Subject: Tethered lighting drones for our incident vehicles

Dear colleagues,

We are a regional civil protection authority and equip fire and rescue crews. Lighting masts are slow to raise and don't see over buildings. We want a lighting quadcopter that stays up all night on a power tether, with a ground station in which it docks and is charged. We'll tender for 150 systems a year. This is premium equipment: reliability comes first, though price is scored.

It must reach 45 m within 30 seconds and give at least 80,000 lumens, aimed from straight down to 75 degrees outward during flight. We also want a daylight and thermal picture. Besides its own fitted mass it must lift 1.35 kg, hanging tether included. Crews have no hands free: the station must manage the tether, and the aircraft must find its own way back into the dock. Gusts can pull the tether with 60 N.

The supply is 230 V, 10 A, often from a generator, and the system may draw 1,650 W in steady use. If power fails, the aircraft must land by itself. An emergency stop must cut the tether's supply, and releasing it must start nothing. The system works in rain, to IP55.

With the aircraft docked and the lid off, it must fit a vehicle bay 700 mm long, 650 mm wide and 550 mm high, and weigh no more than 30 kg. One person rolls it, two lift it. The lid (3 kg) comes from another lot and will be made to your rim. Its two lift-off hinges, 320 mm apart, and its two latches, 326 mm apart at the opposite end, are settled. Tethers wear, so our depot must be able to change one with hand tools.

The builder makes equipment cases in small lots and assembles by hand. It can pay for lasting moulds only for parts up to about 350 mm long.

Kind regards,
Technical procurement

The designer's answer:

**Getting the power up 45 m**

The energy comes first. A hover with the full load takes about 700 W, the lamps take 600 W, and boards and camera take 50 W: 1,350 W. Batteries alone lose at once, since an hour needs 1.35 kWh, or nearly 7 kg of cells at 200 Wh/kg. Sending 24 V up the tether loses too. 1,500 W is then 62 A, and even 10 mm² conductors weigh 45,000 × 20 × 0.00896 = 8,060 g. At 400 V the same power is 3.75 A. That fits a 2.8 mm tether of 12 g/m, so 45 m weigh 0.54 kg and leave 0.81 kg of the payload.

A sealed converter on board makes 24 V for flight and constant current for the lamps. I expect it to lose 80 W, which a 40 mm fan carries off through a finned duct that is closed to the electronics. A small battery, recharged from the tether by its own charger, takes over through an ideal diode when the tether fails. It holds 22.2 V × 4 Ah = 89 Wh, or 7.6 minutes of hover, and a descent at 1 m/s takes 45 seconds.

**Four rotors that fit the bay**

I budget 3.85 kg for the aircraft, so it takes off at 5.2 kg and each rotor lifts 12.8 N. A propeller of 390 mm then needs an ideal 85 W. At half of that efficiency it draws 170 W, which agrees with the 700 W. At an estimated 5,000 rpm, 175 W can't put more than 175 / 524 = 0.33 N m on the shaft, and the motors are rated at 0.35 N m. I design the structure for 25 N a rotor, about twice the hover.

The motors stand 452 mm apart. Rigid propellers could sweep 842 mm, so they don't suit a 700 mm bay. Each blade therefore hinges 19 mm from the rotor's axis, between two aluminium plates. Spin throws the blades straight, and both blades of a rotor can fold inward, side by side over the arm.

The arms are 20 × 1 mm aluminium tube. Their weakest place outside the clamp is the 8 mm hole for the lamp's leads, 142 mm inboard of the motor. There 25 N gives 3.6 N m and about 20 MPa, perhaps 60 MPa at the hole's edge, far below the yield of 6061-T6 and under its fatigue strength of about 95 MPa. Carbon tube would save about 15 g an arm. I give up those 60 g for tube that the shop can saw, drill and bolt through. Sleeves inside the bolted joints keep the tube round.

The tether is anchored under the middle of the aircraft. Its pull runs through belly plate, converter, pillars and centre frame into the arm tubes, so the plug carries none of it. The plastic shells clamp the arms and take their bending.

**Light, and its heat**

Four bars of six 25 W emitters give 24 × 4,000 = 96,000 lm. Bars round the fuselage, each tilted by its own servo, let the light go outward on all sides at once. One fixed lamp underneath would stand in the way of the dock. A bar weighs about 0.22 kg, with its weight within 5 mm of its axis, so it asks for 11 N mm. The servo's 0.3 N m is ample, and its gearing holds the angle without a brake.

Heat is the hard part. Fins 10 mm high would give each milled heat sink only 0.028 m² of surface. I make them 17 mm high and 1.2 mm thick, which gives about 0.044 m². If half of the 150 W becomes heat, wash at 50 W/m²K gives a rise of 75 / (0.044 × 50) = 34 K. In still air it would be several times that, so the lamps light only in flight, and a thermistor dims a hot bar. Some 80 mm near the middle of each bar lie outside both neighbouring propeller discs, so the emitters there will run hottest. With only about 60% of the surface in the wash, the mean rise nears 34 / 0.6 = 57 K, where the lower fins would near 90 K. This is the weakest point of the design.

**A station that minds its own tether**

A loose coil needs hands, so the tether lives on a powered drum. Three layers of 42 turns on a 120 mm core hold just over 50 m, enough for the 48 m tether. At 300 rpm even the innermost layer pays out 1.93 m/s.

With a fixed guide the turns would pile up, so a screw-driven carriage moves a sheave along the drum: 117 mm of travel, 2.8 mm a turn, 14 mm/s. At the ends the tether leans nearly 30 degrees toward the eyelet, and the sheave's 90-degree vee still holds it. The drive's rated 60 N compares with 85 × sin 30° = 42 N at the worst pull, on the innermost layer.

A load cell under the sheave measures tension. It sees about 0.75 of the pull at mid-travel and 0.62 at the ends, which the controller must correct. Holding 15 N on the outer layer needs 15 × 0.067 = 1.0 N m, and the motor gives 0.32 × 4 = 1.28 N m through its belt before losses. A spring-applied brake of 1.3 N m holds 5.2 N m at the drum, or 78 N of tether, whenever the power is off. In a gust the motor alone would give way at its peak of 3 / 0.067 = 45 N and pay out. The controller therefore closes the brake when the pull reaches 30 N, and opens it again below 20 N.

The tether leaves through a trumpet-shaped eyelet in the floor of a landing funnel. Satellite positioning and a downward camera bring the aircraft over it, and the slopes do the rest. The feet still land inside the mouth if it misses by about 50 mm to the rear or 100 mm elsewhere. A flat deck would forgive nothing.

The stop button has two contacts. One drops the safety relay, the other opens the contactor ahead of the 400 V supply. The aircraft then lands on its battery.

**A case without a big mould**

A one-piece shell would need a mould of 540 mm, which the builder can't pay for. I build a frame instead: a folded 3 mm floor pan, extruded corner posts and rim rails, and flat 4 mm ASA panels that slide into grooves. ASA grows more than aluminium, about 1.4 mm over 488 mm in 40 K, so each end has 0.8 mm of room. Deck and funnel are vacuum formed over simple raised tools.

Filter mats alone don't stop a jet. Sintered louvres are therefore bonded over the fan and outlet slots. Each slat stands out 9 mm and hangs 1 mm below its slot, which stops a level or falling jet. A small cup under each of the floor's six drain holes lets water out sideways and shields the hole from below.

Moulding is kept for smaller parts. Pods, lamp brackets and housings run to 600 a year, as does each hand of blade. The longest moulding, a stowage block, is 305 mm. Odd shapes such as the carriage and the feet are sintered, which needs no tool. Motors, servos, gimbal, supplies, wheels, handles and latches are bought.

Motor leads run inside the arms, and each lamp lead has a slack loop beside its bar. A slip ring joins the drum to the 400 V supply.

**Building and mending it**

The floor takes feet, wheel housings and posts first, then the winch, the electrics, the panels and rails, and last the deck, the eyelet and the antenna boom. The aircraft grows from its lower shell upward, and the propellers go on last. Two screws free the flight battery, which slides out at the tail.

For a new tether, two screws release the anchor under the aircraft. The inner plug is 6.5 mm thick, passes the 8 mm eyelet and is clamped outside the drum's flange, so nobody has to solder.

**Against the brief**

The model below still lacks one change named here: a raised sill that seals the side door's lower edge. Its release waits for that.

- 45 m in 30 s: the winch allows 23 s; the climb itself is to be tested.
- All night aloft: to be tested. At 4.1 kg the torque could reach 0.33 × 5.45 / 5.2 = 0.35 N m, the motors' whole rating, at a speed I only estimate. If measurement shows no margin, they must be larger.
- 80,000 lm: 96,000 lm installed, about 88,000 lm behind uncoated glass lenses; whether the hot bars hold 80,000 lm under running propellers is to be tested, and I have doubts about their middles. If they don't, the fins must grow further, and their added mass costs hover power.
- Aim: met, 90 degrees outward.
- Daylight and thermal picture: met by the bought gimbal.
- Payload of 1.35 kg: to be tested. My tally puts the aircraft nearer 4.1 kg, of which the taller fins take 0.15 kg, and that raises the hover's power by about 7%. The blades' fatigue life is to be tested too.
- Tether pull of 60 N: to be tested. The closed brake holds 78 N, and the controller closes it at 30 N, well before the motor gives way at 45 N. Whether it closes fast enough, and the jerk on tether and anchor, must be tested. The sintered anchor is unproven. Holding height against a straight pull takes (48 + 60) / 4 = 27 N a rotor, so arms and pods must be recalculated above my 25 N.
- Tether handling and docking without hands: to be tested.
- 1,650 W: likely missed at full load, and to be tested. It is 7.2 A at unity power factor, within the 10 A; running on a generator is untested. At 4.1 kg the aircraft takes 1,350 + 51 + 80 = 1,481 W with its converter's loss, leaving 169 W for tether, supplies and station. The 400 V supply is rated at 1,500 W, only 19 W above what the aircraft takes. Even if all its 12 g/m were copper, the tether would lose 3.7² × 2.5 = 34 W, so at full load the flight board must dim the lamps by 15 W or more, which comes off their spare light. Then 150 W remain for the station and the supplies' losses. At a usual 92% the 400 V supply loses 130 W, and the winch motor can draw 5 × 24 = 120 W. It needs a more efficient supply and deeper dimming, checked against 80,000 lm.
- Landing after a power cut: the energy is there; the behaviour is to be tested.
- Emergency stop: met in the circuit, since it opens the contactor and only the start button latches the relay again. How fast the 400 V side discharges, and how the slack tether stays clear of the rotors while the drum is braked, must be worked out.
- IP55: not met yet. Louvres shield the fan and outlet slots, and cups the floor's drain holes, but the side door's lower edge is open to drain. A jet that rises by more than about 6 degrees can also pass under a slat's edge, where it meets only the filter mat; if the jet test finds water there, the slats must hang lower. The door needs a raised sill that carries its seal across above the hinges, and how the sill's ends meet the seals at the door's sides has to be worked out; then case and aircraft must pass the jet and dust tests and the fans' airflow be measured.
- Bay: met, at 599 × 554 × 466 mm with handle, latches and antenna boom in, mains plug out, flap shut and blades folded inward.
- 30 kg: met on paper. The budget is 22.9 kg, my tally about 25 kg.
- Rolling and lifting: met. The drawn-out grip carries 245 × 223 / 1,003 = 55 N, and each side has a carry handle.
- Lid hinges and latches: met, at 320 and 326 mm.
- Tether change with hand tools: both ends unplug and unscrew; access to the drum's clamp is to be tested.
- Moulds up to 350 mm: met for injection moulds, at 305 mm. The deck's forming tool is 516 mm long, but at this volume it can be made of board.
- Price: not costed.

One trap lies in the wiring. A swapped lead on the station board could disable the stop, so each of the board's fourteen plugs is keyed to its own socket by pole count and coding pegs. On the first board the builder tries every plug in the other sockets, and on every station he tries the stop before it leaves the shop.

design.py (build123d, millimetres) builds the pieces and their assembly, and ends with product, the parts list, where each made piece names the folder of its shop programs. Its other words: bodies: what moves as one, the first standing still; joins: how the copies of a body hold; joints: a tree, each at 0 in the pose drawn; stops: copies that meet at the end of a range; couples: gears, screws, belts and cables; cables: drawn only; order: each copy with the way it comes from, and how far; show: about six seconds of the product at work; bends: pressed aside as the other moves; carries: the load of its use; yearly: how many are made in a year; spec: the ratings, loads, sizes and flows of such a product; drives: what moves each axis; tools: tool points with their payload; balances: it walks, flies, swims or balances; unit: two parts of one bought reducer or screw. Part 1 of 6:

FILE: design.py
"""Tethered lighting quadcopter, parked in its trolley ground station."""

import math
from functools import cache

from build123d import *


# ---- Case
CASE_X, CASE_Y, CORNER = 270, 265, 25  # half length, half width, cut corners
RIM_Z, RIM_W, CAP_T = 312, 9, 3
DECK_SEAL, DECK_SEAL_GAP = 4, 2.8  # foam tape round the deck's edge, squeezed by 30%
PAN_Z, PAN_T, PAN_FLANGE = 62, 3, 24  # 3 mm floor pan
FLOOR_Z = PAN_Z + PAN_T
PANEL_T, PANEL_IN, PLAY = 4, 2, 0.2
FACE_X, FACE_Y = CASE_X - PANEL_IN, CASE_Y - PANEL_IN  # outer faces of the panels
INNER_X, INNER_Y = FACE_X - PANEL_T, FACE_Y - PANEL_T
PAN_X, PAN_Y = INNER_X - 2 * PAN_T, INNER_Y - 2 * PAN_T  # where the pan's bends begin
POST_X, POST_Y, GROOVE = CASE_X - 30, CASE_Y - 30, 4.5
PANEL_ROOM = 0.8  # at a panel's ends, top and screws, since it grows more than the frame in the heat
PANEL_EAR, PANEL_HOLE = GROOVE + PLAY - PANEL_ROOM, 4 + 2 * PANEL_ROOM
PANEL_TOP, POST_TOP, CORNER_PLATE_T, POST_PORT, POST_WALL = RIM_Z - CAP_T - PANEL_ROOM, 297, 5, 6, 2
LEDGE_Z, DECK_T, DECK_FLAT_T = 305, 3, 2.6  # forming thins the flat of the deck's sheet
DECK_Z = LEDGE_Z + DECK_FLAT_T
WEB_IN, WEB_T, LEDGE_T = 6, 5, 3  # the rail's web behind the panel
RAIL_SECTION = [(0, RIM_Z), (0, 309), (-WEB_IN, 309), (-WEB_IN, 284), (-WEB_IN - WEB_T, 284), (-WEB_IN - WEB_T, 302), (-25, 302), (-25, LEDGE_Z), (-RIM_W, LEDGE_Z), (-RIM_W, RIM_Z - 1), (1 - RIM_W, RIM_Z)]
RAIL_SCREW_IN, RAIL_END_SCREW = 18, 11  # deck screws: from the case's face, from a rail's end
DECK_SCREWS_Y = (-100, -35, 35, 100)
FITTING_Z = 297  # handles, latches and lid hinges are screwed to the rails' webs here
SIDE_FOOT = [(-POST_X - PANEL_EAR, 226.4), (-150, 126.5), (-150, PAN_Z), (190, PAN_Z), (POST_X + PANEL_EAR, 115.9)]
PAN_FLANGES = {"near": (-130, -6), "far": (-130, 180), "handle": (-215, 215), "wheel": (-180, 180)}
BUMPER_L, BUMPER_H, BUMPER_X = 165, 15, 157
FOOT_TOP = [(186, -CASE_Y), (CASE_X - CORNER, -CASE_Y), (CASE_X, CORNER - CASE_Y), (CASE_X, -222), (186, -222)]
FOOT_SOLE, SOLE_T = [(208, -264), (258, -264), (264, -258), (264, -226), (208, -226)], 3
FOOT_SCREWS, FOOT_WALL, FOOT_ROOF = [(216, -240), (248, -228)], 2, 4
ARCH_SCREWS, ARCH_LEDGE_X, ARCH_LEDGE_Y, ARCH_DRAFT = [(-248, -203), (-198, -203), (-166, -196)], (-260, -156), 186, 0.6
WHEEL_X, WHEEL_D, WHEEL_W, WHEEL_Y, AXLE_D, AXLE_L = -223, 130, 42, 220, 12, 40
WELL_Y, WELL_TOP, WELL_WALL = 218, 172, 3.2
WELL = [(-CASE_X - 1, 30), (-CASE_X - 1, WELL_TOP), (-205, WELL_TOP), (-154, 118), (-154, 30)]
AXLE_BOSS_D, AXLE_BOSS_Y = 19, 196
CORNER_LIGHT_Z, CORNER_LIGHT, ARCH_LIGHT_AT, ARCH_LIGHT, ARCH_SLOPE = 192, (105, 16), (-191, 167), (90, 5), -46.7
FANS_X, FAN_Z, FAN, FAN_T, FAN_HOLES = (55, 150), 190, 80, 25, 71.5  # fans on the far side
FILTER_T, OUTLET_FILTER = 5, (230, 90)  # mats keep spray and dust from the vents

# ---- Inlet, flap and side door
INLET_X, INLET_Z, INLET_W, INLET_H, INLET_DEEP = -79.5, 213, 135, 89, 34
SEAL_W, SEAL_SILL, SEAL_T, SEAL_SQUEEZE = 5, 8.5, 3, 0.8  # the shut flap overlaps the seal's face by 4 all round
INLET_BACK = -INNER_Y + INLET_DEEP
SOCKET_AT, SOCKET_FLANGE, SOCKET_SCREWS = (-49, 222), (26, 31), [(-9.5, 12), (9.5, -12)]  # D-size panel socket
PORTS_AT, PORTS_BODY, PORT_SCREWS = (-94, 203), (26, 16), [(0, -12.5), (0, 12.5)]
BREAKER_AT, BREAKER_BODY, BREAKER_SCREWS = (-122.5, 209), (17, 28), [(0, -18.5), (0, 18.5)]
BLANK_AT, BLANK_D = (-87, INLET_BACK - 9), 8
FLAP_AXIS_Y, FLAP_AXIS_Z, FLAP_W, FLAP_T, FLAP_FROM, FLAP_TO = -266, 160, 133, 6, 12.5, 96.5  # flap's edges from its axis
FLAP_RISE = FLAP_T - FACE_Y - FLAP_AXIS_Y  # its inner face from the axis
FLAP_HINGES_X, HINGE_W, HINGE_SCREW_X, HINGE_SCREW_DOWN, HINGE_SCREW_OUT, HINGE_T = (-40.5, 40.5), 30, 9, 16, 23, 2.5
FLAP_CATCH, FLAP_MAGNET, BAR_MAGNET, MAGNET_PROUD = 87.5, 80, (20, 6, 4), 2.5  # the pull ring's pivot and the magnet, from the flap's axis
STRIKE, STRIKE_SCREW_X = (34, 9, 2), 13.3
DOOR_OUTLINE, DOOR_T, DOOR_GAP = [(2, PAN_Z), (171, PAN_Z), (216, 107), (216, 244), (208, 252), (2, 252)], 6, 1
DOOR_SEAL_T = 1.5  # foam tape in the gap; the lower edge stays open and drains
DOOR_AXIS_Y, DOOR_AXIS_Z, DOOR_HINGES_X, DOOR_SCREW_X, DOOR_SCREW_UP, DOOR_SCREW_IN = -260, 59, (40, 135), 11, 17, 19  # hinges under the floor
DOOR_SWING = 105  # the hinges' own stops; the open door's edge is then 6 mm off the ground, which takes a hand's push
CATCH_X, CATCH_Z, CATCH_W, CATCH_H, CATCH_BAR, CATCH_T, CATCH_SCREW_X, CATCH_SCREW_DOWN = 110, 246, 75, 41, 10, 4, 18, 14
DOOR_MAGNET, DOOR_MAGNET_DEEP, MAGNET_SEAT, DOOR_INSERT_DEEP = (60, 242), 3, 8.1, 4.5

# ---- Handles, latches, lid hinges
CARRY_X, CARRY_PIVOT_Z, CARRY_OUT, CARRY_DROP = 62, 287, 7, 29
LATCH_Y, LATCH_PIVOT_Z, LATCH_OUT, LATCH_L, LATCH_W, LATCH_SCREW_Y = 163, 287, 10, 52, 38, 6
LID_HINGE_Y, LID_HINGE_L, LID_SCREW_Y = 160, 40, 11
LID_HINGE_SECTION = [(0, 306), (4, 306), (4, 290), (25, 290), (29, 300), (34, 300), (34, 282), (16, 282), (4, 272), (0, 272)]
TROLLEY_Y, TROLLEY_Z, TROLLEY_STRAPS_X, TROLLEY_SCREW_Y = 79, 45, (-72, 253), 50
SLEEVE, MID_TUBE, TOP_TUBE = (26, 21), (22, 17), (19, 14)
MID_END, MID_TRAVEL, TOP_TRAVEL, GRIP_X, GRIP_D, GRIP_L = 478, 210, 286, 780, 26, 186

# ---- Deck
DECK_X, DECK_Y, DECK_CUT = CASE_X - RIM_W - DECK_SEAL_GAP, CASE_Y - RIM_W - DECK_SEAL_GAP, 17
CREST_Y, CREST_Z, CREST_W, CONSOLE_X, CREST_SWEEP, CREST_DROP = -189, 329, 18, 208, 24, 10.5
CONSOLE_TILT = math.degrees(math.atan2(CREST_DROP, CREST_SWEEP))
PLATE_W, PLATE_H, PLATE_T, PLATE_DOWN, BUTTON_X, STOP_HOLE, BUTTON_HOLE = 110, 34, 1.5, 25, 39, 16.2, 12.2
BUFFER_L, BUFFER_W, BUFFER_T = 200, 9, 4
FUNNEL_X, FUNNEL_Y, FUNNEL_CUT, FUNNEL_T, FUNNEL_LAP = 150, 158, 50, 2.5, 14
SEAT_X, SEAT_Y, SEAT_Z = (-110, 52), 58, 248  # the funnel's floor; its front slope starts at the front feet, and lifts a skidding aircraft's camera clear
EYELET_D, EYELET_FLANGE, EYELET_T, EYELET_PCD, EYELET_SEAL_T, EYELET_SEAL_GAP = 20, 50, 2.5, 41, 1, 0.8
GUARD_H = 29  # its wings stand over the stop button's head, and take a lamp bar that lands there
DRAIN_X, DRAIN_OUT, DRAIN_D, DRAIN_L, CUP_BORE, CUP_L = -38, (-80, -112), 10, 17, 13, 30  # the funnel's spout dips into a cup, whose hose runs through the floor
BLOCK_T, POCKET_DEEP, BLOCK_FRONTS = 2, 70, {-1: 44, 1: -6}
RIGHT_POCKETS, LEFT_POCKETS = [((171, 234), (-48, 66)), ((171, 230), (86, 228))], [((-238, -171), (104, 224))]
KNOB_AT = (-223, 25)
BOOM_Y, BOOM_Z, BOOM_L, BOOM_W, BOOM_T, BOOM_STOP_R = 218, 318, 162, 38, 4, 13
BOOM_FOOT_D, BOOM_SHIM_T, BOOM_SPRING_H, BOOM_PIN_D, BOOM_LEAD_AT, BOOM_LEAD_SLOT, DECK_GROMMET_D = 40, 1, 1, 5, (-26, 230), (12, 4), 6

# ---- Winch and station electrics
DRUM_X, DRUM_Z, CORE_D, CORE_WALL, DRUM_W, FLANGE_D, FLANGE_T = -165, 150, 120, 3, 120, 160, 4
TETHER_D, TETHER_LAYERS = 2.8, 3
CORE_SPIGOT_D, CORE_SPIGOT_L, CORE_GROOVE_W = 119, 1.5, 3.5  # the core's turned ends centre in a groove of each flange
DRUM_PLUG_R, DRUM_PLUG_D, DRUM_PLUG_L, SADDLE_SCREW, SADDLE_T = 69, 6.5, 36, 7.5, 1.5  # the tether's inner plug passes the eyelet, and is clamped outside the flange
TIE_D, TIE_L = 10, DRUM_W - 1  # the ties are short, so that their screws clamp the core between the flanges
TIE_R = CORE_D / 2 - CORE_WALL - TIE_D / 2 - 0.1
STUB_FLANGE_D, STUB_FLANGE_T, STUB_PCD, STUB_PILOT, STUB_SHOULDER = 50, 5, 38, 20, 11
BEARING_D, BEARING_OD, BEARING_W, BEARING_SEAT = 20, 42, 12, 42.02  # 6004; the outer rings slide in, and are bonded once the cheeks are screwed down
STUB_Y = DRUM_W / 2 + FLANGE_T
CHEEK_Y, CHEEK_T, CHEEK_BASE, CHEEK_R, CHEEK_LIP, CHEEK_SCREW_X, SLIP_PCD = STUB_Y + STUB_SHOULDER, 14, 96, 35, 36, 34, 54
PULLEY_SEAT_D, PULLEY_Y, PULLEY_L, PULLEY_HUB, KEY_W, KEY_L = 15, 91, 22, 8, 5, 16
BELT_PITCH, BELT_W, BELT_TEETH, DRUM_TEETH, MOTOR_TEETH, BELT_SPAN = 5, 9, 90, 60, 15, 126.13  # HTD 5M
BELT_Y = PULLEY_Y + (PULLEY_L + PULLEY_HUB) / 2
WINCH_X, WINCH_Y, WINCH_HOLES, MOUNT_T, MOUNT_W, MOUNT_FOOT, MOUNT_SCREW_X, MOUNT_SCREW_Y = DRUM_X + BELT_SPAN, 127, 47.1, 3, 100, 32, 39, 20
BRIDGE_X, BRIDGE_Y, BRIDGE_T, BRIDGE_FOOT, BRIDGE_SCREWS_X = (-50, 112), 95, 2, 22, (-30, 40)
RAIL_X, RAIL_L, RAIL_SCREWS_Y, TRAVERSE = 45, 170, (-75, -25, 25, 75), 58.5  # miniature rail, size 12
SCREW_X, SCREW_Z, SCREW_LEAD, NEMA_HOLES, STEPPER_L = 85, 90, 8, 31, 40  # NEMA 17 with a Tr8 x 8 screw
CARRIAGE_Z, CARRIAGE_T, CARRIAGE_W, BLOCK_HOLES = FLOOR_Z + 13, 11, 26, (20, 15)
CELL, CELL_X, CELL_FIXED, CELL_FREE = 12.7, (-32, 48), (28, 43), (-27, -12)
CELL_Z = CARRIAGE_Z + CARRIAGE_T
HOME_X, HOME_Z, HOME_L, HOME_GAP = 24, CELL_Z + CELL / 2, 40, 1  # a proximity switch finds the load cell at the traverse's near end
SHEAVE_X, SHEAVE_Z, SHEAVE_D, SHEAVE_W, SHEAVE_ARM_Y, SHEAVE_ARM_T, SHEAVE_ARM_W = -18.5, 134.5, 56, 26, 15, 3, 30
BAY_X, BAY_BACK, BAY_TOP, BAY_T, BAY_FOOT, BAY_LIP, BAY_SCREWS_X = (3.5, 218.5), -154, 250, 1.2, 15, 14, (30, 180)
BAY_WALL_T, BAY_WALL_Z, BAY_WALL_H, BAY_WALL_FLANGE, BAY_LEAD_Y, BAY_GROMMET_D = 1.5, 159, 178, 22, -196, 12
UNITS = {  # middle, size, screws in the feet
    "High-voltage supply": ((181, 12), (127, 256, 83), [(x, y) for x in (-45, 45) for y in (-134, 134)]),
    "Low-voltage supply": ((115, 200), (220, 62, 31), [(-116, 0), (116, 0)]),
    "Mains filter": ((-128, -174), (36, 56, 45), [(0, -34), (0, 34)]),
    "Contactor": ((-192, -160), (45, 45, 58), [(-28, 0), (28, 0)]),
    "Station battery": ((100, -196), (110, 68, 42), [(-61, 0), (61, 0)]),
}
STATION_BOARD_AT, STATION_BOARD, STATION_BOARD_UP, BOARD_T, BOARD_HOLE_IN = (-52, -170), (100, 84), 12, 1.6, 4.5
EARTH_AT, BOND_AT, BOND_Z, LOCK_T, LUG_T, LUG_BARREL = (-110, -228), (-236, -124), 292, 0.9, 0.8, 4

# ---- Aircraft
ARM_Z, ARM_D, ARM_WALL, ARM_FROM, ARM_TO, MOTOR_R, WALL = 364, 20, 1, 72, 294, 320, 1.6
FRAME_BOLT_R, PEG_R, WIRE_HOLE_R, BRACKET_SCREW_R, POD_BOLT_R = 82, 144, 178, 213, 281
SPACER_D, SPACER_L, LEAD_IN = 5, 21, 0.5  # a bolt's sleeve passes the tube's top and clamps its bottom wall, so the tube stays round
LINER_T, LINER_R, SEAT_D = 0.4, (98, 151.5), 20.6  # the shells squeeze a rubber liner on each tube by a quarter
HULL = [  # x, underside, its chamfer, half width, shoulder, ridge y and z, valley y and z
    (-136, 378, 2, 15, 399, 10, 406, 5, 406),
    (-128, 370, 4, 26, 398, 16, 408, 8, 408),
    (-110, 360, 3, 47, 396, 28, 408, 16, 408),
    (-74, 360, 3, 54, 399, 34, 408, 20, 408),
    (-35, 360, 3, 64, 419, 50, 429, 24, 412),
    (18, 360, 3, 64, 417, 44, 425, 27, 421),
    (58, 360, 3, 58, 415, 35, 421, 25, 421),
    (70, 378, 4, 56, 415, 34, 421, 24, 421),
    (118, 378, 6, 50, 415, 32, 421, 22, 421),
    (134, 390, 6, 34, 414, 26, 419, 18, 419),
]
BACK_Z, TAIL_Z, NOSE_Z, HULL_LEAN, END_LEAN = 421, 408, 378, 1.2, 0.025  # the sides lean in by so much, the ends by so much a millimetre
TAIL_PARTING = [(-110, ARM_Z), (-128, 375.2), (-134, 381.2)]
CHIN_PLAN, CHIN_TOP = [(57, 36), (80, 59), (84, 55), (140, 55)], [(50, 383), (86, 383), (118, 385.5), (140, 402)]
ROOT = [(44, 20, 341, 391, 4), (138, 18, 346, 386, 4), (152, 12.5, 351.5, 376.5, 7)]  # radius, half width, bottom, top, chamfer
ROOT_SCREWS_R, ROOT_SCREW_Y, ROOT_SEAT_Z = (104, 130), 13.6, 379
BELLY_X, BELLY_Y, BELLY_CUT, WAIST_Z, BELLY_Z, BELLY_TAPER, BELLY_LEAN, BELLY_PLATE_T = (-108, 56), 48, 14, 284, 264, 6, 1, 2
LEGS = [(x, y) for x in (-91, 43) for y in (-31, 31)]  # landing feet
SHELF_X, SHELF_Y, SHELF_T, SHELF_UP, SHELF_POSTS = (-98, -52), 26, 2, 12, [(x, y) for x in (-92, -58) for y in (-19.5, 19.5)]
FRAME_T, FRAME_POSTS, FRAME_GROMMET_D, EAR_W, PILLAR_L, PILLAR_BOSS = 2, 8, 6, 22, 18, 5
FRAME_Z = ARM_Z - ARM_D / 2 - FRAME_T
POWER_BOARD_X, POWER_BOARD, FLIGHT_BOARD_X, FLIGHT_BOARD = -58, (76, 62), 21, (62, 62)
BATTERY, BATTERY_HEAD, BATTERY_SCREWS = (58, 62, 52), 14, [(-84, y) for y in (-10, 10)]  # it slides out under the rear lamp bar
BATTERY_Z = BELLY_Z + SHELF_UP + BATTERY[2] / 2
CONVERTER_X, CONVERTER_W, CONVERTER_LEGS, CONVERTER_SCREWS = (-48, 46), 84.6, 12, [(x, y) for x in (-38, 26) for y in (-26, 26)]
PILLAR_Z = FRAME_Z - PILLAR_L
CONVERTER_TOP = PILLAR_Z - PILLAR_BOSS
VENT_X, VENT_Z, VENT_FAN, VENT_FAN_T, VENT_FAN_HOLES = -25, 306, 40, 28, 32
DUCT, DUCT_BORE, DUCT_PLENUM, DUCT_FINS, DUCT_SEAL_T = 46, 40.5, 8, 15, 4  # the converter's wet air way, from louvres to louvres
BATTERY_SOCKET_X, BATTERY_SOCKET_Z, BATTERY_SOCKET_SCREWS = (-62, -50), 319, [(-56, y) for y in (-7, 7)]
ANCHOR_SCREWS, ANCHOR_HOLE, TETHER_PLUG_D, TETHER_PLUG_L = [(0, -12), (0, 12)], 14, 10, 20
SENSOR_X, SENSOR_EYES, SENSOR_SCREW_Y = -48, (-8, 8), 13
POD_X, MAST_X, POWER_BUTTON_X, BEACON_X, BEACON, USB_X = 87, -113, -86, 29, (15, 46, 2), 55
PORT_SCREWS_AT, RADIO_SCREWS_AT, RADIO = (48, 19), (-70, 16), (24, 40, 7)
GIMBAL_X, CAMERA_Z, GIMBAL_SCREWS = 98, 322, [(x, y) for x in (-14, 14) for y in (-38, 38)]
MOTOR_Z, MOTOR_D, MOTOR_H, MOTOR_PCD = 376, 50, 20, 25
POD_FLOOR_Z, POD_FLOOR, POD_TOP, POD_COVER_T, POD_SCREW_X, SOCKET_D, PHASE_Y, PHASE_SLOT = 340, (49, 32), 3, 1.5, 21, 25, 11.5, (10, 3.6)
HUB_T, PIVOT_R, HUB_SCREW_R, HUB_SLEEVE_D, ROOT_T, ROOT_W, BLADE_WASHER_T = 2, 19, 7, 5, 3.7, 14, 1
BLADE_SPRING_H = 1.3  # a wave washer, 2 high when free, presses each root between its washers with 60 N: 40 N mm of friction
HUB_GAP = ROOT_T + 2 * BLADE_WASHER_T + BLADE_SPRING_H
HUB_Z = MOTOR_Z + MOTOR_H
BLADE_Z = HUB_Z + HUB_T + BLADE_WASHER_T + ROOT_T / 2
BLADE = [  # from the pivot, leading edge y and z, trailing edge y and z, thickness, edge thickness
    (12, 5, 0, -5, 0, 3, 1.4), (20, 6.5, 0.2, -7.5, -0.5, 3.5, 1.3), (28, 9, 1.2, -15, -3.4, 3.6, 1.1), (36, 11.5, 2.4, -20.5, -5.6, 3.5, 1),
    (46, 13.2, 3.2, -21.5, -6, 3.3, 0.9), (60, 14, 3.5, -20, -5.2, 3, 0.9), (78, 13.4, 3.5, -17.8, -3.9, 2.7, 0.9), (98, 12.2, 3.3, -15.4, -2.6, 2.4, 0.9),
    (118, 10.7, 3.1, -13, -1.4, 2.1, 0.9), (138, 9, 3, -10.7, -0.3, 1.9, 0.9), (156, 7.3, 3, -8.7, 0.7, 1.7, 0.9), (168, 5.6, 2.9, -7.5, 1.3, 1.5, 0.9), (176, 3, 2.8, -6.6, 1.7, 1.4, 0.9),
]
HUB_ANGLES, FOLDS, FOLD_STOP = (37, 142, 123, 134), (-87, 88, -100, 73), 131.7  # near left, near right, far right, far left
SPINS = (-1, 1, -1, 1)
LAMP_X, LAMP_Y, LAMP_Z, LAMP_L, LAMP_W, LAMP_H, LAMP_END, LAMP_RANGE = 8, 166, 345, 206, 30, 26, 6, (-35, 90)
SINK_BASE, SINK_H, FIN_PITCH, FIN_GAP, FIRST_GAP, FIN_GAPS = 3, 20, 5, 3.8, 5.2, 18
LEDS, LED_PITCH, LENS_D, LAMP_BOARD = 6, 32, 20, (200, 26)
LED_W, LED_T, LED_FACE_D, LED_POCKET_D = 15.8, 1, 14.2, 23  # chip-on-board emitters lie in pockets of the heat sink
LAMP_SCREWS, LAMP_SCREW_Z = [(x, y) for x in (-96, 0, 96) for y in (-9, 9)], 10.2
HORN_AF, HORN_DEEP, SERVO_SCREWS_Y = 6, 4, (-19.7, 8.7)
SERVO_X = LAMP_X - LAMP_L / 2 - LAMP_END - 9  # face that the servo's ears lie on
IDLE_X, IDLE_T, BUSH_D, BUSH_L, PIN_D = LAMP_X + LAMP_L / 2 + LAMP_END + 4.5, 12.5, 8, 19.6, 4
COLLAR_R, CLAMP_SCREWS_R, CLAMP_Z, CLAMP_W = (198, 228), (205, 221), ARM_Z + 16, 14

DRAFT, TAP_DEEP = 0.7, 14  # of moulded bosses and ribs; of blind threads
CLINCH_HOLES = {3: 4.2, 4: 5.4}  # thread of a self-clinching nut: its hole
INSERT_SEATS = {4: 5.6, 8: 9.6, 10: 12}  # thread of a heat-set insert: its hole
SLOPE = math.tan(math.radians(DRAFT))
X, Y, Z = Vector(1, 0, 0), Vector(0, 1, 0), Vector(0, 0, 1)
CUT, FROM_BASE = Mode.SUBTRACT, (Align.CENTER, Align.CENTER, Align.MIN)


# ---- Features that many pieces share
def span(half, middle=0):
    return (middle - half, middle + half)


def square(half_x, half_y):
    return [(x, y) for x in span(half_x) for y in span(half_y)]


def corners(x, y):
    return [(x[0], y[0]), (x[1], y[0]), (x[1], y[1]), (x[0], y[1])]


def ring(radius, count, start=0):
    return [(radius * math.cos(a), radius * math.sin(a)) for a in (math.radians(start + 360 * k / count) for k in range(count))]


def octagon(x, y, cut):
    return [(x[0] + cut, y[0]), (x[1] - cut, y[0]), (x[1], y[0] + cut), (x[1], y[1] - cut), (x[1] - cut, y[1]), (x[0] + cut, y[1]), (x[0], y[1] - cut), (x[0], y[0] + cut)]


def inset(points, by, closed=True):
    """The line that runs at a distance to the left of the given one."""
    ways = [(Vector(b) - Vector(a)).normalized() for a, b in zip(points, [*points[1:], points[0]])]
    pairs = zip([ways[-1], *ways], ways) if closed else zip([ways[0], *ways[:-1]], [*ways[:-1], ways[-2]])
    moved = [Vector(p) + Z.cross(a + b) * (by / (1 + a.dot(b))) for p, (a, b) in zip(points, pairs)]
    return [(p.X, p.Y) for p in moved]


def outline(points, plane=Plane.XY, radius=0):
    with BuildSketch() as flat:
        Polygon(*points, align=None)
        if radius:
            fillet(flat.vertices(), radius)
    return plane * flat.sketch


def level(z):
    return Plane.XY.offset(z)


def side(y):
    return Plane.XZ.offset(-y)


def across(x):
    return Plane.YZ.offset(x)


def block(x, y, z, mode=Mode.ADD):
    with Locations((sum(x) / 2, sum(y) / 2, sum(z) / 2)):
        Box(abs(x[1] - x[0]), abs(y[1] - y[0]), abs(z[1] - z[0]), mode=mode)


def prism(points, plane, way, mode=Mode.ADD, radius=0):
    extrude(outline(points, plane, radius), amount=way.length, dir=way.normalized(), mode=mode)


def rod(starts, way, d, mode=Mode.ADD):
    with Locations(*[Plane(origin=p, z_dir=way) for p in starts]):
        Cylinder(d / 2, way.length, align=FROM_BASE, mode=mode)


def hole(starts, way, d):
    rod(starts, way, d, CUT)


def lead_in(start, way, d):
    """A countersink at the mouth of a bore."""
    with Locations(Plane(origin=start, z_dir=way)):
        Cone(d / 2 + LEAD_IN, d / 2, LEAD_IN, align=FROM_BASE, mode=CUT)


def boss(tips, way, d, mode=Mode.ADD):
    """Moulded: d at the tip, growing with the draft toward its root."""
    with Locations(*[Plane(origin=p, z_dir=way) for p in tips]):
        Cone(d / 2, d / 2 + way.length * SLOPE, way.length, align=FROM_BASE, mode=mode)


def turned(profile, mode=Mode.ADD):
    revolve(outline(profile, Plane.XZ), Axis.Z, mode=mode)


def at(points, z):
    return [(x, y, z) for x, y in points]


def layers(*rows):
    """Straight walls from outline to outline; rows: points, height."""
    return Solid.make_loft([Wire.make_polygon(at(points, z)) for points, z in rows], ruled=True)


def drafted(points, low, high, true_at, way=1):
    """A moulded wall that widens upward (1) or downward (-1); the outline holds at one height."""
    return layers(*[(inset(points, (true_at - z) * SLOPE * way), z) for z in (low, high)])


def rounded_edges(points, radii):
    """Lines and arcs along a polyline whose inner corners have the given radii."""
    points, edges = [Vector(p) for p in points], []
    start = points[0]
    for a, b, c, r in zip(points, points[1:], points[2:], radii):
        u, v = (a - b).normalized(), (c - b).normalized()
        half = math.radians(u.get_angle(v)) / 2
        edges += [Edge.make_line(start, b + u * (r / math.tan(half)))]
        start = b + v * (r / math.tan(half))
        edges += [Edge.make_three_point_arc(edges[-1] @ 1, b + (u + v).normalized() * (r / math.sin(half) - r), start)]
    return [*edges, Edge.make_line(start, points[-1])]


def turns_left(points):
    return [(Vector(b) - Vector(a)).cross(Vector(c) - Vector(b)).Z > 0 for a, b, c in zip(points, points[1:], points[2:])]


def folded(points, t, plane):
    """Section of bent sheet that lies to the left of the line; inside radius t."""
    other, left = inset(points, t, closed=False), turns_left(points)
    edges = rounded_edges(points, [2 * t if k else t for k in left]) + rounded_edges(other, [t if k else 2 * t for k in left])
    return plane * Face(Wire([*edges, Edge.make_line(points[0], other[0]), Edge.make_line(points[-1], other[-1])]))


def mirrored(part, plane=Plane.XZ):
    with BuildPart() as other:
        add(part)
        mirror(about=plane, mode=Mode.REPLACE)
    return other.part


# ---- Case: floor, posts, panels, rails
ARCH_BACK, BOSS_NOTCH = WELL_Y - WELL_WALL, span(AXLE_BOSS_D / 2 + 1, WHEEL_X)
PAN_OUTLINE = [(x, s * y) for s in (-1, 1) for x, y in [
    (-PAN_X, ARCH_BACK - 0.5), (BOSS_NOTCH[0], ARCH_BACK - 0.5), (BOSS_NOTCH[0], AXLE_BOSS_Y - 1), (BOSS_NOTCH[1], AXLE_BOSS_Y - 1), (BOSS_NOTCH[1], ARCH_BACK - 0.5),
    (-149, ARCH_BACK - 0.5), (-149, PAN_Y), (POST_X - 0.5, PAN_Y), (POST_X - 0.5, POST_Y - 0.5), (PAN_X, POST_Y - 0.5)][::-s]]
STATION_POSTS = [(STATION_BOARD_AT[0] + x, STATION_BOARD_AT[1] + y) for x, y in square(STATION_BOARD[0] / 2 - BOARD_HOLE_IN, STATION_BOARD[1] / 2 - BOARD_HOLE_IN)]
PAN_FOOT_SCREWS, PAN_ARCH_SCREWS = [[(x, s * y) for s in (1, -1) for x, y in near] for near in (FOOT_SCREWS, ARCH_SCREWS)]
CHEEK_SCREWS = [(DRUM_X + x, y) for x, y in square(CHEEK_SCREW_X, CHEEK_Y + CHEEK_T / 2)]
TROLLEY_SCREWS = [(x, y) for x in TROLLEY_STRAPS_X for y in span(TROLLEY_SCREW_Y)]
BRIDGE_SCREWS = [(x, y) for x in BRIDGE_SCREWS_X for y in span(BRIDGE_Y + BRIDGE_FOOT - 8)]
MOUNT_SCREWS = [(x, WINCH_Y + MOUNT_SCREW_Y) for x in span(MOUNT_SCREW_X, WINCH_X)]
BAY_SCREWS = [(x, BAY_BACK + BAY_FOOT - 5.5) for x in BAY_SCREWS_X]
UNIT_SCREWS = [(x + u, y + v) for (x, y), _, feet in UNITS.values() for u, v in feet]
DOOR_HINGE_SCREWS = [(x + u, DOOR_AXIS_Y + DOOR_SCREW_IN) for x in DOOR_HINGES_X for u in span(DOOR_SCREW_X)]
PAN_NUTS, RAIL_SCREWS = [*BRIDGE_SCREWS, *MOUNT_SCREWS, *BAY_SCREWS, *UNIT_SCREWS, EARTH_AT, BOND_AT], [(RAIL_X, y) for y in RAIL_SCREWS_Y]
PAN_DRAINS = [(x, y) for x in (-230, -20, 100) for y in span(45)]
PAN_CLINCHED = {CLINCH_HOLES[4]: PAN_NUTS + PAN_ARCH_SCREWS, CLINCH_HOLES[3]: RAIL_SCREWS + STATION_POSTS}
PAN_HOLES = {4.5: PAN_FOOT_SCREWS + TROLLEY_SCREWS, 5.5: CHEEK_SCREWS, 3.4: DOOR_HINGE_SCREWS, 6: PAN_DRAINS, DRAIN_D: [DRAIN_OUT]}


def make_floor_pan():
    with BuildPart() as pan:
        prism(PAN_OUTLINE, level(PAN_Z), Z * PAN_T)
        for name, turn, half in (("far", 0, PAN_Y), ("near", 180, PAN_Y), ("wheel", 90, PAN_X), ("handle", 270, PAN_X)):  # turned-up edges back the panels
            start, end = sorted(v * (-1 if turn == 180 else 1) for v in PAN_FLANGES[name])
            plane = Plane(Rot(0, 0, turn) * across(start).location)
            extrude(folded([(half - 1, PAN_Z), (half + 2 * PAN_T, PAN_Z), (half + 2 * PAN_T, PAN_Z + PAN_FLANGE)], PAN_T, plane), amount=end - start, dir=plane.z_dir)
        for d, places in {**PAN_CLINCHED, **PAN_HOLES}.items():
            hole(at(places, PAN_Z), Z * PAN_T, d)
    return pan.part


POST_W, LIP = CASE_X - POST_X, PANEL_IN - PLAY
POST_PLAN = [(0, 0), (POST_W, 0), (POST_W, POST_W - CORNER), (POST_W - CORNER, POST_W), (0, POST_W)]


def both_sides(half):
    """An outline that is symmetric about the corner's diagonal."""
    return [*half, *[(v, u) for u, v in half[::-1] if u != v]]


GROOVE_U = (POST_W - PANEL_IN - PANEL_T - PLAY, POST_W - LIP)
POST_SECTION = both_sides([(0, 0), (GROOVE_U[0], 0), (GROOVE_U[0], GROOVE + PLAY), (GROOVE_U[1], GROOVE + PLAY), (GROOVE_U[1], 0), *POST_PLAN[1:3]])
POST_HOLLOW = both_sides([(11, 8), (11, POST_WALL), (GROOVE_U[0] - POST_WALL, POST_WALL), (GROOVE_U[0] - POST_WALL, 10.4)])
POST_FACE, ARCH_TOP, LIGHT_LEAD_D = Vector(POST_W - CORNER / 2, POST_W - CORNER / 2, CORNER_LIGHT_Z), WELL_TOP + WELL_WALL, 4
PLATE_SCREWS = both_sides([(POST_W - RAIL_SCREW_IN, -PLAY - RAIL_END_SCREW)])


def corner_post(bottom):
    """An extrusion with a groove for each panel; its inner corner is the origin."""
    prism(POST_SECTION, level(bottom), Z * (POST_TOP - bottom))
    prism(POST_HOLLOW, level(bottom), Z * (POST_TOP - bottom), CUT)
    for z, way in ((bottom, Z), (POST_TOP, -Z)):
        hole([(POST_PORT, POST_PORT, z)], way * TAP_DEEP, 4)


def make_long_post():
    with BuildPart() as post:
        corner_post(PAN_Z)
        hole([POST_FACE], (X + Y) * -POST_W, LIGHT_LEAD_D)
    return post.part


def make_short_post():
    with BuildPart() as post:
        corner_post(ARCH_TOP)
    return post.part


def make_corner_plate():  # it ties two rim rails to a post; the faces that meet are left bare and carry the earth
    reach = POST_W - WEB_IN - WEB_T - 0.5
    with BuildPart() as plate:
        prism(both_sides([(5, -18), (reach, -18), (reach, 0), *POST_PLAN[1:3]]), Plane.XY, Z * CORNER_PLATE_T)
        hole([(POST_PORT, POST_PORT, 0)], Z * CORNER_PLATE_T, 4.5)
        hole(at(PLATE_SCREWS, 0), Z * CORNER_PLATE_T, 4)
    return plate.part


def make_corner_cap():
    inner, cut = POST_W - RIM_W, DECK_CUT + DECK_SEAL_GAP * (2 - math.sqrt(2))
    with BuildPart() as cap:
        prism(both_sides([(inner, inner - cut), (inner, 0), *POST_PLAN[1:3]]), Plane.XY, Z * (RIM_Z - POST_TOP - CORNER_PLATE_T))
        chamfer(cap.edges().group_by(Axis.Z)[-1].sort_by(Axis((0, 0, 0), X + Y))[-1], 1.5)
    return cap.part


PORT_X, PORT_Y = POST_X + POST_PORT, POST_Y + POST_PORT
ARCH_LIGHT_PLANE = Plane(origin=(ARCH_LIGHT_AT[0], -CASE_Y, ARCH_LIGHT_AT[1]), x_dir=X.rotate(Axis.Y, -ARCH_SLOPE), z_dir=-Y)


def make_foot_near():
    def body(wall, low, high):
        return Solid.make_loft([Wire.make_polygon(at(inset(points, wall), z)) for points, z in ((FOOT_SOLE, low), (FOOT_TOP, high))], ruled=True)
    with BuildPart() as foot:
        add(body(0, SOLE_T, PAN_Z))
        add(body(FOOT_WALL + 0.6, SOLE_T + FOOT_WALL, PAN_Z - FOOT_ROOF), mode=CUT)
        prism([(216, 10), (256, 10), (256, 38), (208, 38)], side(-220), Y * -12, CUT, 3)  # open at the back
        prism([(186, PAN_Z), (POST_X, PAN_Z), (POST_X, 120), (186, PAN_Z + 4)], side(-CASE_Y), Y * LIP)  # gusset, in front of the panel
        prism([(191, PAN_Z), (197, PAN_Z), (POST_X, 105), (POST_X, 111)], side(-CASE_Y), Y * 6)
        rod(at(FOOT_SCREWS, PAN_Z), Z * -16, 9)
        hole(at(FOOT_SCREWS, PAN_Z), Z * -16, 3.4)
        hole([(PORT_X, -PORT_Y, PAN_Z)], Z * -FOOT_ROOF, 4.5)
        hole([(PORT_X, -PORT_Y, SOLE_T)], Z * FOOT_WALL, 9)
    return foot.part


def make_foot_far():
    return mirrored(make_foot_near())


ARCH_OUTLINE = [(-CASE_X, PAN_Z - 12), (WELL[3][0] + WELL_WALL, PAN_Z - 12), inset(WELL, WELL_WALL, closed=False)[3], inset(WELL, WELL_WALL, closed=False)[2], (-CASE_X, ARCH_TOP)]
ARCH_SLOPE_IN = math.tan(math.radians(ARCH_DRAFT))
ROOF_SEAT_Z = WELL_TOP - (CASE_Y - PORT_Y) * ARCH_SLOPE_IN


def arch_drafted(points, start, end):
    """A wall along y that narrows toward the middle of the case."""
    return Solid.make_loft([Wire.make_polygon([(x, -y, z) for x, z in inset(points, (start - y) * ARCH_SLOPE_IN)]) for y in (start, end)], ruled=True)


def arch_moulding():
    with BuildPart() as arch:
        add(arch_drafted(ARCH_OUTLINE, CASE_Y, ARCH_BACK))
        prism([(-POST_X, WELL_TOP), *WELL[2:4], (WELL[3][0], PAN_Z), (-146, PAN_Z), (-146, 128), (-POST_X, 228)], side(-CASE_Y), Y * PANEL_IN)  # flange, in front of the panel
        add(arch_drafted(corners(ARCH_LEDGE_X, (PAN_Z - WELL_WALL, PAN_Z)), ARCH_BACK, ARCH_LEDGE_Y))  # ledge under the pan
        boss([(WHEEL_X, -AXLE_BOSS_Y, WHEEL_D / 2)], Y * (AXLE_BOSS_Y - WELL_Y), AXLE_BOSS_D)
        add(arch_drafted(WELL[::-1], CASE_Y, WELL_Y), mode=CUT)
        prism([(-CASE_X, -CASE_Y), (CORNER - CASE_X, -CASE_Y), (-CASE_X, CORNER - CASE_Y)], level(0), Z * RIM_Z, CUT)
        boss([(WHEEL_X, -AXLE_BOSS_Y, WHEEL_D / 2)], Y * (AXLE_BOSS_Y - WELL_Y), INSERT_SEATS[10] - 0.5, CUT)  # M10 insert
        hole([(ARCH_LIGHT_AT[0] - 1.5, -CASE_Y, ARCH_LIGHT_AT[1])], Y * PANEL_IN, 3)
    return arch.part


ARCH_HOLES = at(ARCH_SCREWS, PAN_Z) + [(-PORT_X, -PORT_Y, ARCH_TOP)]


def make_wheel_arch_near():
    with BuildPart() as arch:
        add(arch_moulding())
        hole(ARCH_HOLES, Z * -4, 4.5)
    return arch.part


def make_wheel_arch_far():
    return mirrored(make_wheel_arch_near())


def make_foot_pad():
    with BuildPart() as pad:
        prism(FOOT_SOLE, Plane.XY, Z * SOLE_T, radius=2)
    return pad.part


def make_bumper_strip():
    with BuildPart() as strip:
        with BuildSketch():
            RectangleRounded(BUMPER_L, BUMPER_H, 1)
        extrude(amount=PANEL_IN)
    return strip.part


FLAP_HINGE_SCREWS = [INLET_X + x + u for x in FLAP_HINGES_X for u in span(HINGE_SCREW_X)]
CARRY_SCREWS = [(x, FITTING_Z) for x in span(CARRY_X)]
LATCH_SCREWS = [(y + v, FITTING_Z) for y in span(LATCH_Y) for v in span(LATCH_SCREW_Y)]
LID_SCREWS = [(y + v, FITTING_Z) for y in span(LID_HINGE_Y) for v in span(LID_SCREW_Y)]
HINGE_RAIL_HOLES = [*LID_SCREWS, (BOND_AT[1], BOND_Z)]
FAN_SCREWS = [(x + u, FAN_Z + v) for x in FANS_X for u, v in square(FAN_HOLES / 2, FAN_HOLES / 2)]


def panel_top(half):
    """The upper edge from right to left, notched for the corner plates."""
    right = [(half + PANEL_EAR, POST_TOP - PANEL_ROOM), (half - PANEL_ROOM, POST_TOP - PANEL_ROOM), (half - PANEL_ROOM, PANEL_TOP)]
    return right + [(-u, z) for u, z in right[::-1]]


SIDE_OUTLINE = SIDE_FOOT + panel_top(POST_X)
INLET_OUTLINE = octagon(span(INLET_W / 2, INLET_X), span(INLET_H / 2, INLET_Z), 6)


def make_inlet_panel():
    with BuildPart() as panel:
        prism(SIDE_OUTLINE, Plane.XY, Z * PANEL_T)
        prism(INLET_OUTLINE, Plane.XY, Z * PANEL_T, CUT, 3)
        prism(DOOR_OUTLINE, Plane.XY, Z * PANEL_T, CUT)
        hole(at(CARRY_SCREWS, 0), Z * PANEL_T, 5.5)
        hole([(x, FLAP_AXIS_Z - HINGE_SCREW_DOWN, 0) for x in FLAP_HINGE_SCREWS], Z * PANEL_T, 3.4)
    return panel.part


def make_fan_panel():
    with BuildPart() as panel:
        prism(SIDE_OUTLINE, Plane.XY, Z * PANEL_T)
        with BuildSketch():
            with Locations(*[(x, FAN_Z) for x in FANS_X]), GridLocations(0, 10, 1, 7):
                SlotOverall(56, 6)
        extrude(amount=PANEL_T, mode=CUT)
        hole(at(CARRY_SCREWS, 0), Z * PANEL_T, 5.5)
        hole(at(FAN_SCREWS, 0), Z * PANEL_T, 5)
    return panel.part


def make_handle_end_panel():
    with BuildPart() as panel:
        prism([(y, PAN_Z) for y in span(POST_Y + PANEL_EAR)] + panel_top(POST_Y), Plane.XY, Z * PANEL_T)
        hole(at(LATCH_SCREWS, 0), Z * PANEL_T, PANEL_HOLE)
    return panel.part


def make_wheel_end_panel():
    half = [(ARCH_BACK - 0.5, PAN_Z), (ARCH_BACK - 0.5, ARCH_TOP), (POST_Y + PANEL_EAR, ARCH_TOP)]
    with BuildPart() as panel:
        prism(half + panel_top(POST_Y) + [(-y, z) for y, z in half[::-1]], Plane.XY, Z * PANEL_T)
        with BuildSketch():  # air outlet
            with Locations((0, FAN_Z)), GridLocations(110, 12, 2, 6):
                SlotOverall(95, 6)
        extrude(amount=PANEL_T, mode=CUT)
        hole(at(LID_SCREWS, 0), Z * PANEL_T, PANEL_HOLE)
    return panel.part


def vent_louvre(length, pitch, count):
    """For a column of slots 6 high; its back lies at z = 0 and y is up. Each slat hangs 1 mm below its slot."""
    rows = [pitch * (k - (count - 1) / 2) for k in range(count)]
    with BuildPart() as louvre:
        for y in rows:
            prism([(y + 3.4, 0), (y + 5.4, 0), (y - 2, 9), (y - 4, 9)], across(-length / 2 - 1), X * (length + 2))
        for x in span(length / 2 + 1.5):  # cheeks
            block(span(1, x), (rows[0] - 4, rows[-1] + 5.4), (0, 9))
    return louvre.part


def make_fan_louvre():
    return vent_louvre(56, 10, 7)


def make_outlet_louvre():
    return vent_louvre(95, 12, 6)


def make_drain_baffle():
    """A cup under a drain hole of the pan, whose underside lies at z = 0; water leaves by the slot over its floor."""
    with BuildPart() as baffle:
        rod([(0, 0, -8)], Z * 8, 20)
        hole([(0, 0, -6.5)], Z * 6.5, 15)
        block((0, 11), span(3), (-6.5, -3.5), CUT)
    return baffle.part


def make_outlet_filter():
    with BuildPart() as mat:
        with BuildSketch():
            RectangleRounded(*OUTLET_FILTER, 5)
        extrude(amount=FILTER_T)
    return mat.part


def rim_rail(half, web_holes, web_d, ledge_holes=()):
    """Along x, with the case's face at y = 0 and the inside toward -y."""
    with BuildPart() as rail:
        prism(RAIL_SECTION, across(-half), X * 2 * half)
        hole([(x, -RAIL_SCREW_IN, LEDGE_Z) for x in span(half - RAIL_END_SCREW)], Z * -LEDGE_T, 4.5)
        hole([(x, -WEB_IN, z) for x, z in web_holes], Y * -WEB_T, web_d)
        if ledge_holes:
            hole([(x, -RAIL_SCREW_IN, LEDGE_Z) for x in ledge_holes], Z * -LEDGE_T, 3)
    return rail.part


def make_side_rail():
    return rim_rail(POST_X - PLAY, CARRY_SCREWS, 5)


def make_latch_rail():
    return rim_rail(POST_Y - PLAY, LATCH_SCREWS, 4, DECK_SCREWS_Y)


def make_hinge_rail():
    return rim_rail(POST_Y - PLAY, HINGE_RAIL_HOLES, 4, DECK_SCREWS_Y)


def make_lid_hinge():
    """The case's half of a lift-off hinge: the lid's bead drops into the trough."""
    with BuildPart() as hinge:
        prism(LID_HINGE_SECTION, across(-LID_HINGE_L / 2), X * LID_HINGE_L)
        hole([(x, 0, FITTING_Z) for x in span(LID_SCREW_Y)], Y * 40, 4.5)
    return hinge.part


# ---- Inlet recess, flap and side door
INLET_SILL = INLET_Z - INLET_H / 2 + SEAL_SILL
INLET_MOUTH = octagon(span(INLET_W / 2 - SEAL_W, INLET_X), (INLET_SILL, INLET_Z + INLET_H / 2 - SEAL_W), 3)
SEAL_LEDGE, STRIKE_Y = FLAP_T - FACE_Y + SEAL_T - SEAL_SQUEEZE, FLAP_T - FACE_Y + MAGNET_PROUD
STRIKE_SCREWS = [(x, FLAP_AXIS_Z + FLAP_MAGNET) for x in span(STRIKE_SCREW_X, INLET_X)]


def make_inlet_box():
    screws = [(x + u, INLET_BACK, z + v) for (x, z), holes in ((SOCKET_AT, SOCKET_SCREWS), (PORTS_AT, PORT_SCREWS), (BREAKER_AT, BREAKER_SCREWS)) for u, v in holes]
    with BuildPart() as box:
        prism(inset(INLET_OUTLINE, -7), side(-INNER_Y), Y * 2)  # flange, bonded to the panel
        block(span(INLET_W / 2 - 8, INLET_X), (-INNER_Y, 2 - INNER_Y), (FLAP_AXIS_Z - HINGE_SCREW_DOWN - 6, INLET_Z))
        prism(inset(INLET_OUTLINE, -2), side(-INNER_Y), Y * (SEAL_LEDGE + INNER_Y + 2))
        prism(inset(INLET_MOUTH, -2), side(-INNER_Y), Y * (INLET_DEEP + 2))
        rod([(x, -INNER_Y, FLAP_AXIS_Z - HINGE_SCREW_DOWN) for x in FLAP_HINGE_SCREWS], Y * 9, 7)
        rod(screws, Y * 8, 7)
        prism(INLET_OUTLINE, side(-INNER_Y), Y * (SEAL_LEDGE + INNER_Y), CUT)  # rebate of flap and seal
        prism(INLET_MOUTH, side(-INNER_Y), Y * INLET_DEEP, CUT)
        block(span(STRIKE[0] / 2, INLET_X), (STRIKE_Y + STRIKE[2], STRIKE_Y + 11), (FLAP_AXIS_Z + FLAP_MAGNET - STRIKE[1] / 2, INLET_Z + INLET_H / 2 - SEAL_W))  # lug of the strike
        hole([(x, STRIKE_Y, z) for x, z in STRIKE_SCREWS], Y * 11, 2.3)
        hole([(x, -INNER_Y, FLAP_AXIS_Z - HINGE_SCREW_DOWN) for x in FLAP_HINGE_SCREWS], Y * 9, 2.3)
        hole(screws, Y * 8, 2.3)
        hole([(SOCKET_AT[0], INLET_BACK, SOCKET_AT[1])], Y * 8, 24.4)  # D-size panel hole
        for (x, z), (width, height) in ((PORTS_AT, PORTS_BODY), (BREAKER_AT, BREAKER_BODY)):
            block(span(width / 2 + 0.3, x), (INLET_BACK, INLET_BACK + 8), span(height / 2 + 0.3, z), CUT)
        hole(at([BLANK_AT], INLET_SILL), Z * -2, BLANK_D)
    return box.part


def make_inlet_seal():
    with BuildPart() as seal:
        prism(inset(INLET_OUTLINE, PLAY), Plane.XY, Z * SEAL_T, radius=2)
        prism(INLET_MOUTH, Plane.XY, Z * SEAL_T, CUT, 1)
    return seal.part


def make_flap_strike():
    with BuildPart() as strike:
        with BuildSketch():
            RectangleRounded(*STRIKE[:2], 2)
        extrude(amount=STRIKE[2])
        hole([(x, 0, 0) for x in span(STRIKE_SCREW_X)], Z * STRIKE[2], 3.2)
    return strike.part

FLAP_SCREWS = [(x + u, -HINGE_SCREW_OUT) for x in FLAP_HINGES_X for u in span(HINGE_SCREW_X)]
FLAP_CATCH_SCREWS = [(x, CATCH_SCREW_DOWN - FLAP_CATCH) for x in span(CATCH_SCREW_X)]
FLAP_OUTLINE, MAGNET_SLOT, MAGNET_DEEP = octagon(span(FLAP_W / 2), (-FLAP_TO, -FLAP_FROM), 5.5), (BAR_MAGNET[0] + BAR_MAGNET[1] + 0.4, BAR_MAGNET[1] + 0.4), BAR_MAGNET[2] - MAGNET_PROUD
HINGE_POCKETS = [corners(span(HINGE_W / 2 + PLAY, x), (-HINGE_SCREW_OUT - 5 - PLAY, 4 - FLAP_FROM)) for x in FLAP_HINGES_X]


def make_flap():
    with BuildPart() as flap:
        prism(FLAP_OUTLINE, Plane.XY, Z * FLAP_T)
        for points in HINGE_POCKETS:  # the hinges lie flush, so that the seal meets one flat face
            prism(points, level(FLAP_T), Z * -HINGE_T, CUT, 3.2)
        hole(at(FLAP_SCREWS + FLAP_CATCH_SCREWS, 0), Z * FLAP_T, 3.4)
        with BuildSketch(level(FLAP_T)):
            with Locations((0, -FLAP_MAGNET)):
                SlotOverall(*MAGNET_SLOT)
        extrude(amount=-MAGNET_DEEP, mode=CUT)
    return flap.part


DOOR_INSERTS = [(x + u, DOOR_AXIS_Z + DOOR_SCREW_UP) for x in DOOR_HINGES_X for u in span(HINGE_SCREW_X)]
DOOR_CATCH_SCREWS = [(x, CATCH_Z - CATCH_SCREW_DOWN) for x in span(CATCH_SCREW_X, CATCH_X)]


def make_door():
    """Its inner face lies at z = 0."""
    with BuildPart() as door:
        prism(inset(DOOR_OUTLINE, DOOR_GAP), Plane.XY, Z * DOOR_T)
        hole(at(DOOR_CATCH_SCREWS, 0), Z * DOOR_T, 3.4)
        hole(at(DOOR_INSERTS, 0), Z * DOOR_INSERT_DEEP, 4)
        hole(at([DOOR_MAGNET], 0), Z * DOOR_MAGNET_DEEP, MAGNET_SEAT)
    return door.part


BAY_SECTION = [(BAY_BACK + BAY_FOOT, FLOOR_Z + BAY_T), (BAY_BACK, FLOOR_Z + BAY_T), (BAY_BACK, BAY_TOP), (DOOR_T - FACE_Y, BAY_TOP), (DOOR_T - FACE_Y, BAY_TOP - BAY_LIP)]
BAY_WALL_Y = BAY_BACK + BAY_WALL_T
BAY_WALL_SECTION, BAY_WALL_NUTS = [(0.5 - INNER_Y - BAY_WALL_Y, 0), (0, 0), (0, BAY_WALL_FLANGE)], [(x, 0, BAY_WALL_FLANGE - 8) for x in span(60)]
BAY_WALLS = [Plane(origin=(x - 2 * BAY_WALL_T * s, BAY_WALL_Y, BAY_WALL_Z), x_dir=Z * -s, z_dir=X * s) for x, s in zip(BAY_X, (1, -1))]
BAY_WALL_SCREWS = [wall.from_local_coords(p) - Y * (BAY_WALL_T + BAY_T) for wall in BAY_WALLS for p in BAY_WALL_NUTS]


def make_battery_bay():  # its lip is the strike of the door's magnet
    with BuildPart() as bay:
        extrude(folded(BAY_SECTION, BAY_T, across(BAY_X[0])), amount=BAY_X[1] - BAY_X[0], dir=X)
        hole(at(BAY_SCREWS, FLOOR_Z), Z * BAY_T, 4.5)
        hole(BAY_WALL_SCREWS, Y * BAY_T, 3.4)
    return bay.part


def make_bay_wall():  # with the bay it shuts a hand out from the mains parts
    """Its x is upright; its outer face lies at z = 0, the back of its flange at y = 0."""
    with BuildPart() as wall:
        extrude(folded(BAY_WALL_SECTION, BAY_WALL_T, across(-BAY_WALL_H / 2)), amount=BAY_WALL_H, dir=X)
        hole([(0, BAY_LEAD_Y - BAY_WALL_Y, 0)], Z * BAY_WALL_T, BAY_GROMMET_D)
        hole(BAY_WALL_NUTS, Y * -BAY_WALL_T, CLINCH_HOLES[3])
    return wall.part


# ---- Deck
CREST_FRONT = CREST_Y - CREST_W / 2
PLATE_PLANE = Plane(Pos(0, CREST_FRONT, CREST_Z) * Rot(CONSOLE_TILT, 0, 0) * Pos(0, -PLATE_DOWN, 0))
CONSOLE_HOLES = [(0, STOP_HOLE), (-BUTTON_X, BUTTON_HOLE), (BUTTON_X, BUTTON_HOLE)]


def console(under=0):
    """The ridge along the deck's near edge, with a flat for the control plate; under: so far below its top."""
    def section(x, flat=False, sunk=0):
        share = min(abs(x) / CONSOLE_X, 1)
        y, z = CREST_FRONT - CREST_SWEEP * share, CREST_Z - CREST_DROP * share
        knee = (-240, z - (y + 240) * CREST_DROP / CREST_SWEEP) if flat else (-237, LEDGE_Z + DECK_T + 0.68 * (z - LEDGE_Z - DECK_T))
        thin = 0.08 * under  # the sheet thins over the crest
        line = [(knee[0] - (knee[1] - 290) * 1.05, 290), knee, (y + thin * CREST_SWEEP / CREST_DROP, z + thin), (y + CREST_W, z + thin), (y + CREST_W + (z - 290) * 0.7, 290)]
        line = [(u, v - sunk) for u, v in inset(line, -under, closed=False)]
        return across(x + math.copysign(0.3 * under, x) * (-1 if abs(x) >= CONSOLE_X else x != 0)) * Face(Wire([*rounded_edges(line, [7 - under] * 3), Edge.make_line(line[-1], line[0])]))
    stations = [(CONSOLE_X + 16, False, 12), (CONSOLE_X, False, 0), (PLATE_W / 2 + 14, False, 0), (PLATE_W / 2 + 3, True, 0)]
    return Solid.make_loft([section(*s).outer_wire() for s in [(-x, *rest) for x, *rest in stations] + [(0, True, 0)] + stations[::-1]], ruled=True)


FUNNEL_MOUTH = octagon(span(FUNNEL_X), span(FUNNEL_Y), FUNNEL_CUT)
CORNER_SCREWS = square(POST_X - PLAY - RAIL_END_SCREW, CASE_Y - RAIL_SCREW_IN) + square(CASE_X - RAIL_SCREW_IN, POST_Y - PLAY - RAIL_END_SCREW)
DECK_SCREWS = [(x, y) for x in span(CASE_X - RAIL_SCREW_IN) for y in DECK_SCREWS_Y]
DECK_OUTLINE = octagon(span(DECK_X), span(DECK_Y), DECK_CUT)
DECK_WINDOWS = [((pockets[0][0][0] - 3, pockets[0][0][1] + 3), (pockets[0][1][0] - 3, pockets[-1][1][1] + 3)) for pockets in (RIGHT_POCKETS, LEFT_POCKETS)]
BOOM_SCREWS = ring(BOOM_STOP_R, 3, 90)
DECK_HOLES = {3.4: DECK_SCREWS, 4.5: CORNER_SCREWS + [(x, BOOM_Y + y) for x, y in BOOM_SCREWS], 7.3: [KNOB_AT], DECK_GROMMET_D: [BOOM_LEAD_AT]}


def on_block(x, y):
    return y > BLOCK_FRONTS[math.copysign(1, x)]


def make_deck():
    with BuildPart() as deck:
        add(console())
        split(bisect_by=level(LEDGE_Z))
        prism(DECK_OUTLINE, level(LEDGE_Z), Z * DECK_FLAT_T)
        add(console(DECK_T), mode=CUT)
        prism(FUNNEL_MOUTH, level(LEDGE_Z), Z * DECK_T, CUT, 12)
        for x, y in DECK_WINDOWS:
            prism(corners(x, y), level(LEDGE_Z), Z * DECK_T, CUT, 8)
        for d, places in DECK_HOLES.items():
            hole(at(places, LEDGE_Z), Z * DECK_T, d)
        for x, d in CONSOLE_HOLES:
            hole([PLATE_PLANE.from_local_coords((x, 0, 1))], PLATE_PLANE.z_dir * -6, d + 0.3)
    return deck.part


def funnel_pit(under=0):
    """The room in the funnel; under: grown by so much."""
    mouth, floor = at(FUNNEL_MOUTH, LEDGE_Z), at(octagon(SEAT_X, span(SEAT_Y), 14), SEAT_Z)
    with BuildPart() as pit:
        block(span(300), span(300), (SEAT_Z - under, LEDGE_Z + 20))
        for a, b, c in zip(mouth, [*mouth[1:], mouth[0]], floor):  # eight slopes
            split(bisect_by=Plane(origin=a, z_dir=(Vector(c) - a).cross(Vector(b) - a)).offset(under), keep=Keep.BOTTOM)
        fillet([e for e in pit.edges() if e.center().Z < LEDGE_Z], 8 + under)
        split(bisect_by=level(LEDGE_Z), keep=Keep.BOTTOM)
    return pit.part


FUNNEL_OUTLINE = inset(FUNNEL_MOUTH, -FUNNEL_LAP)
EYELET_SCREWS, EYELET_COLLAR = ring(EYELET_PCD / 2, 3), EYELET_D + 5
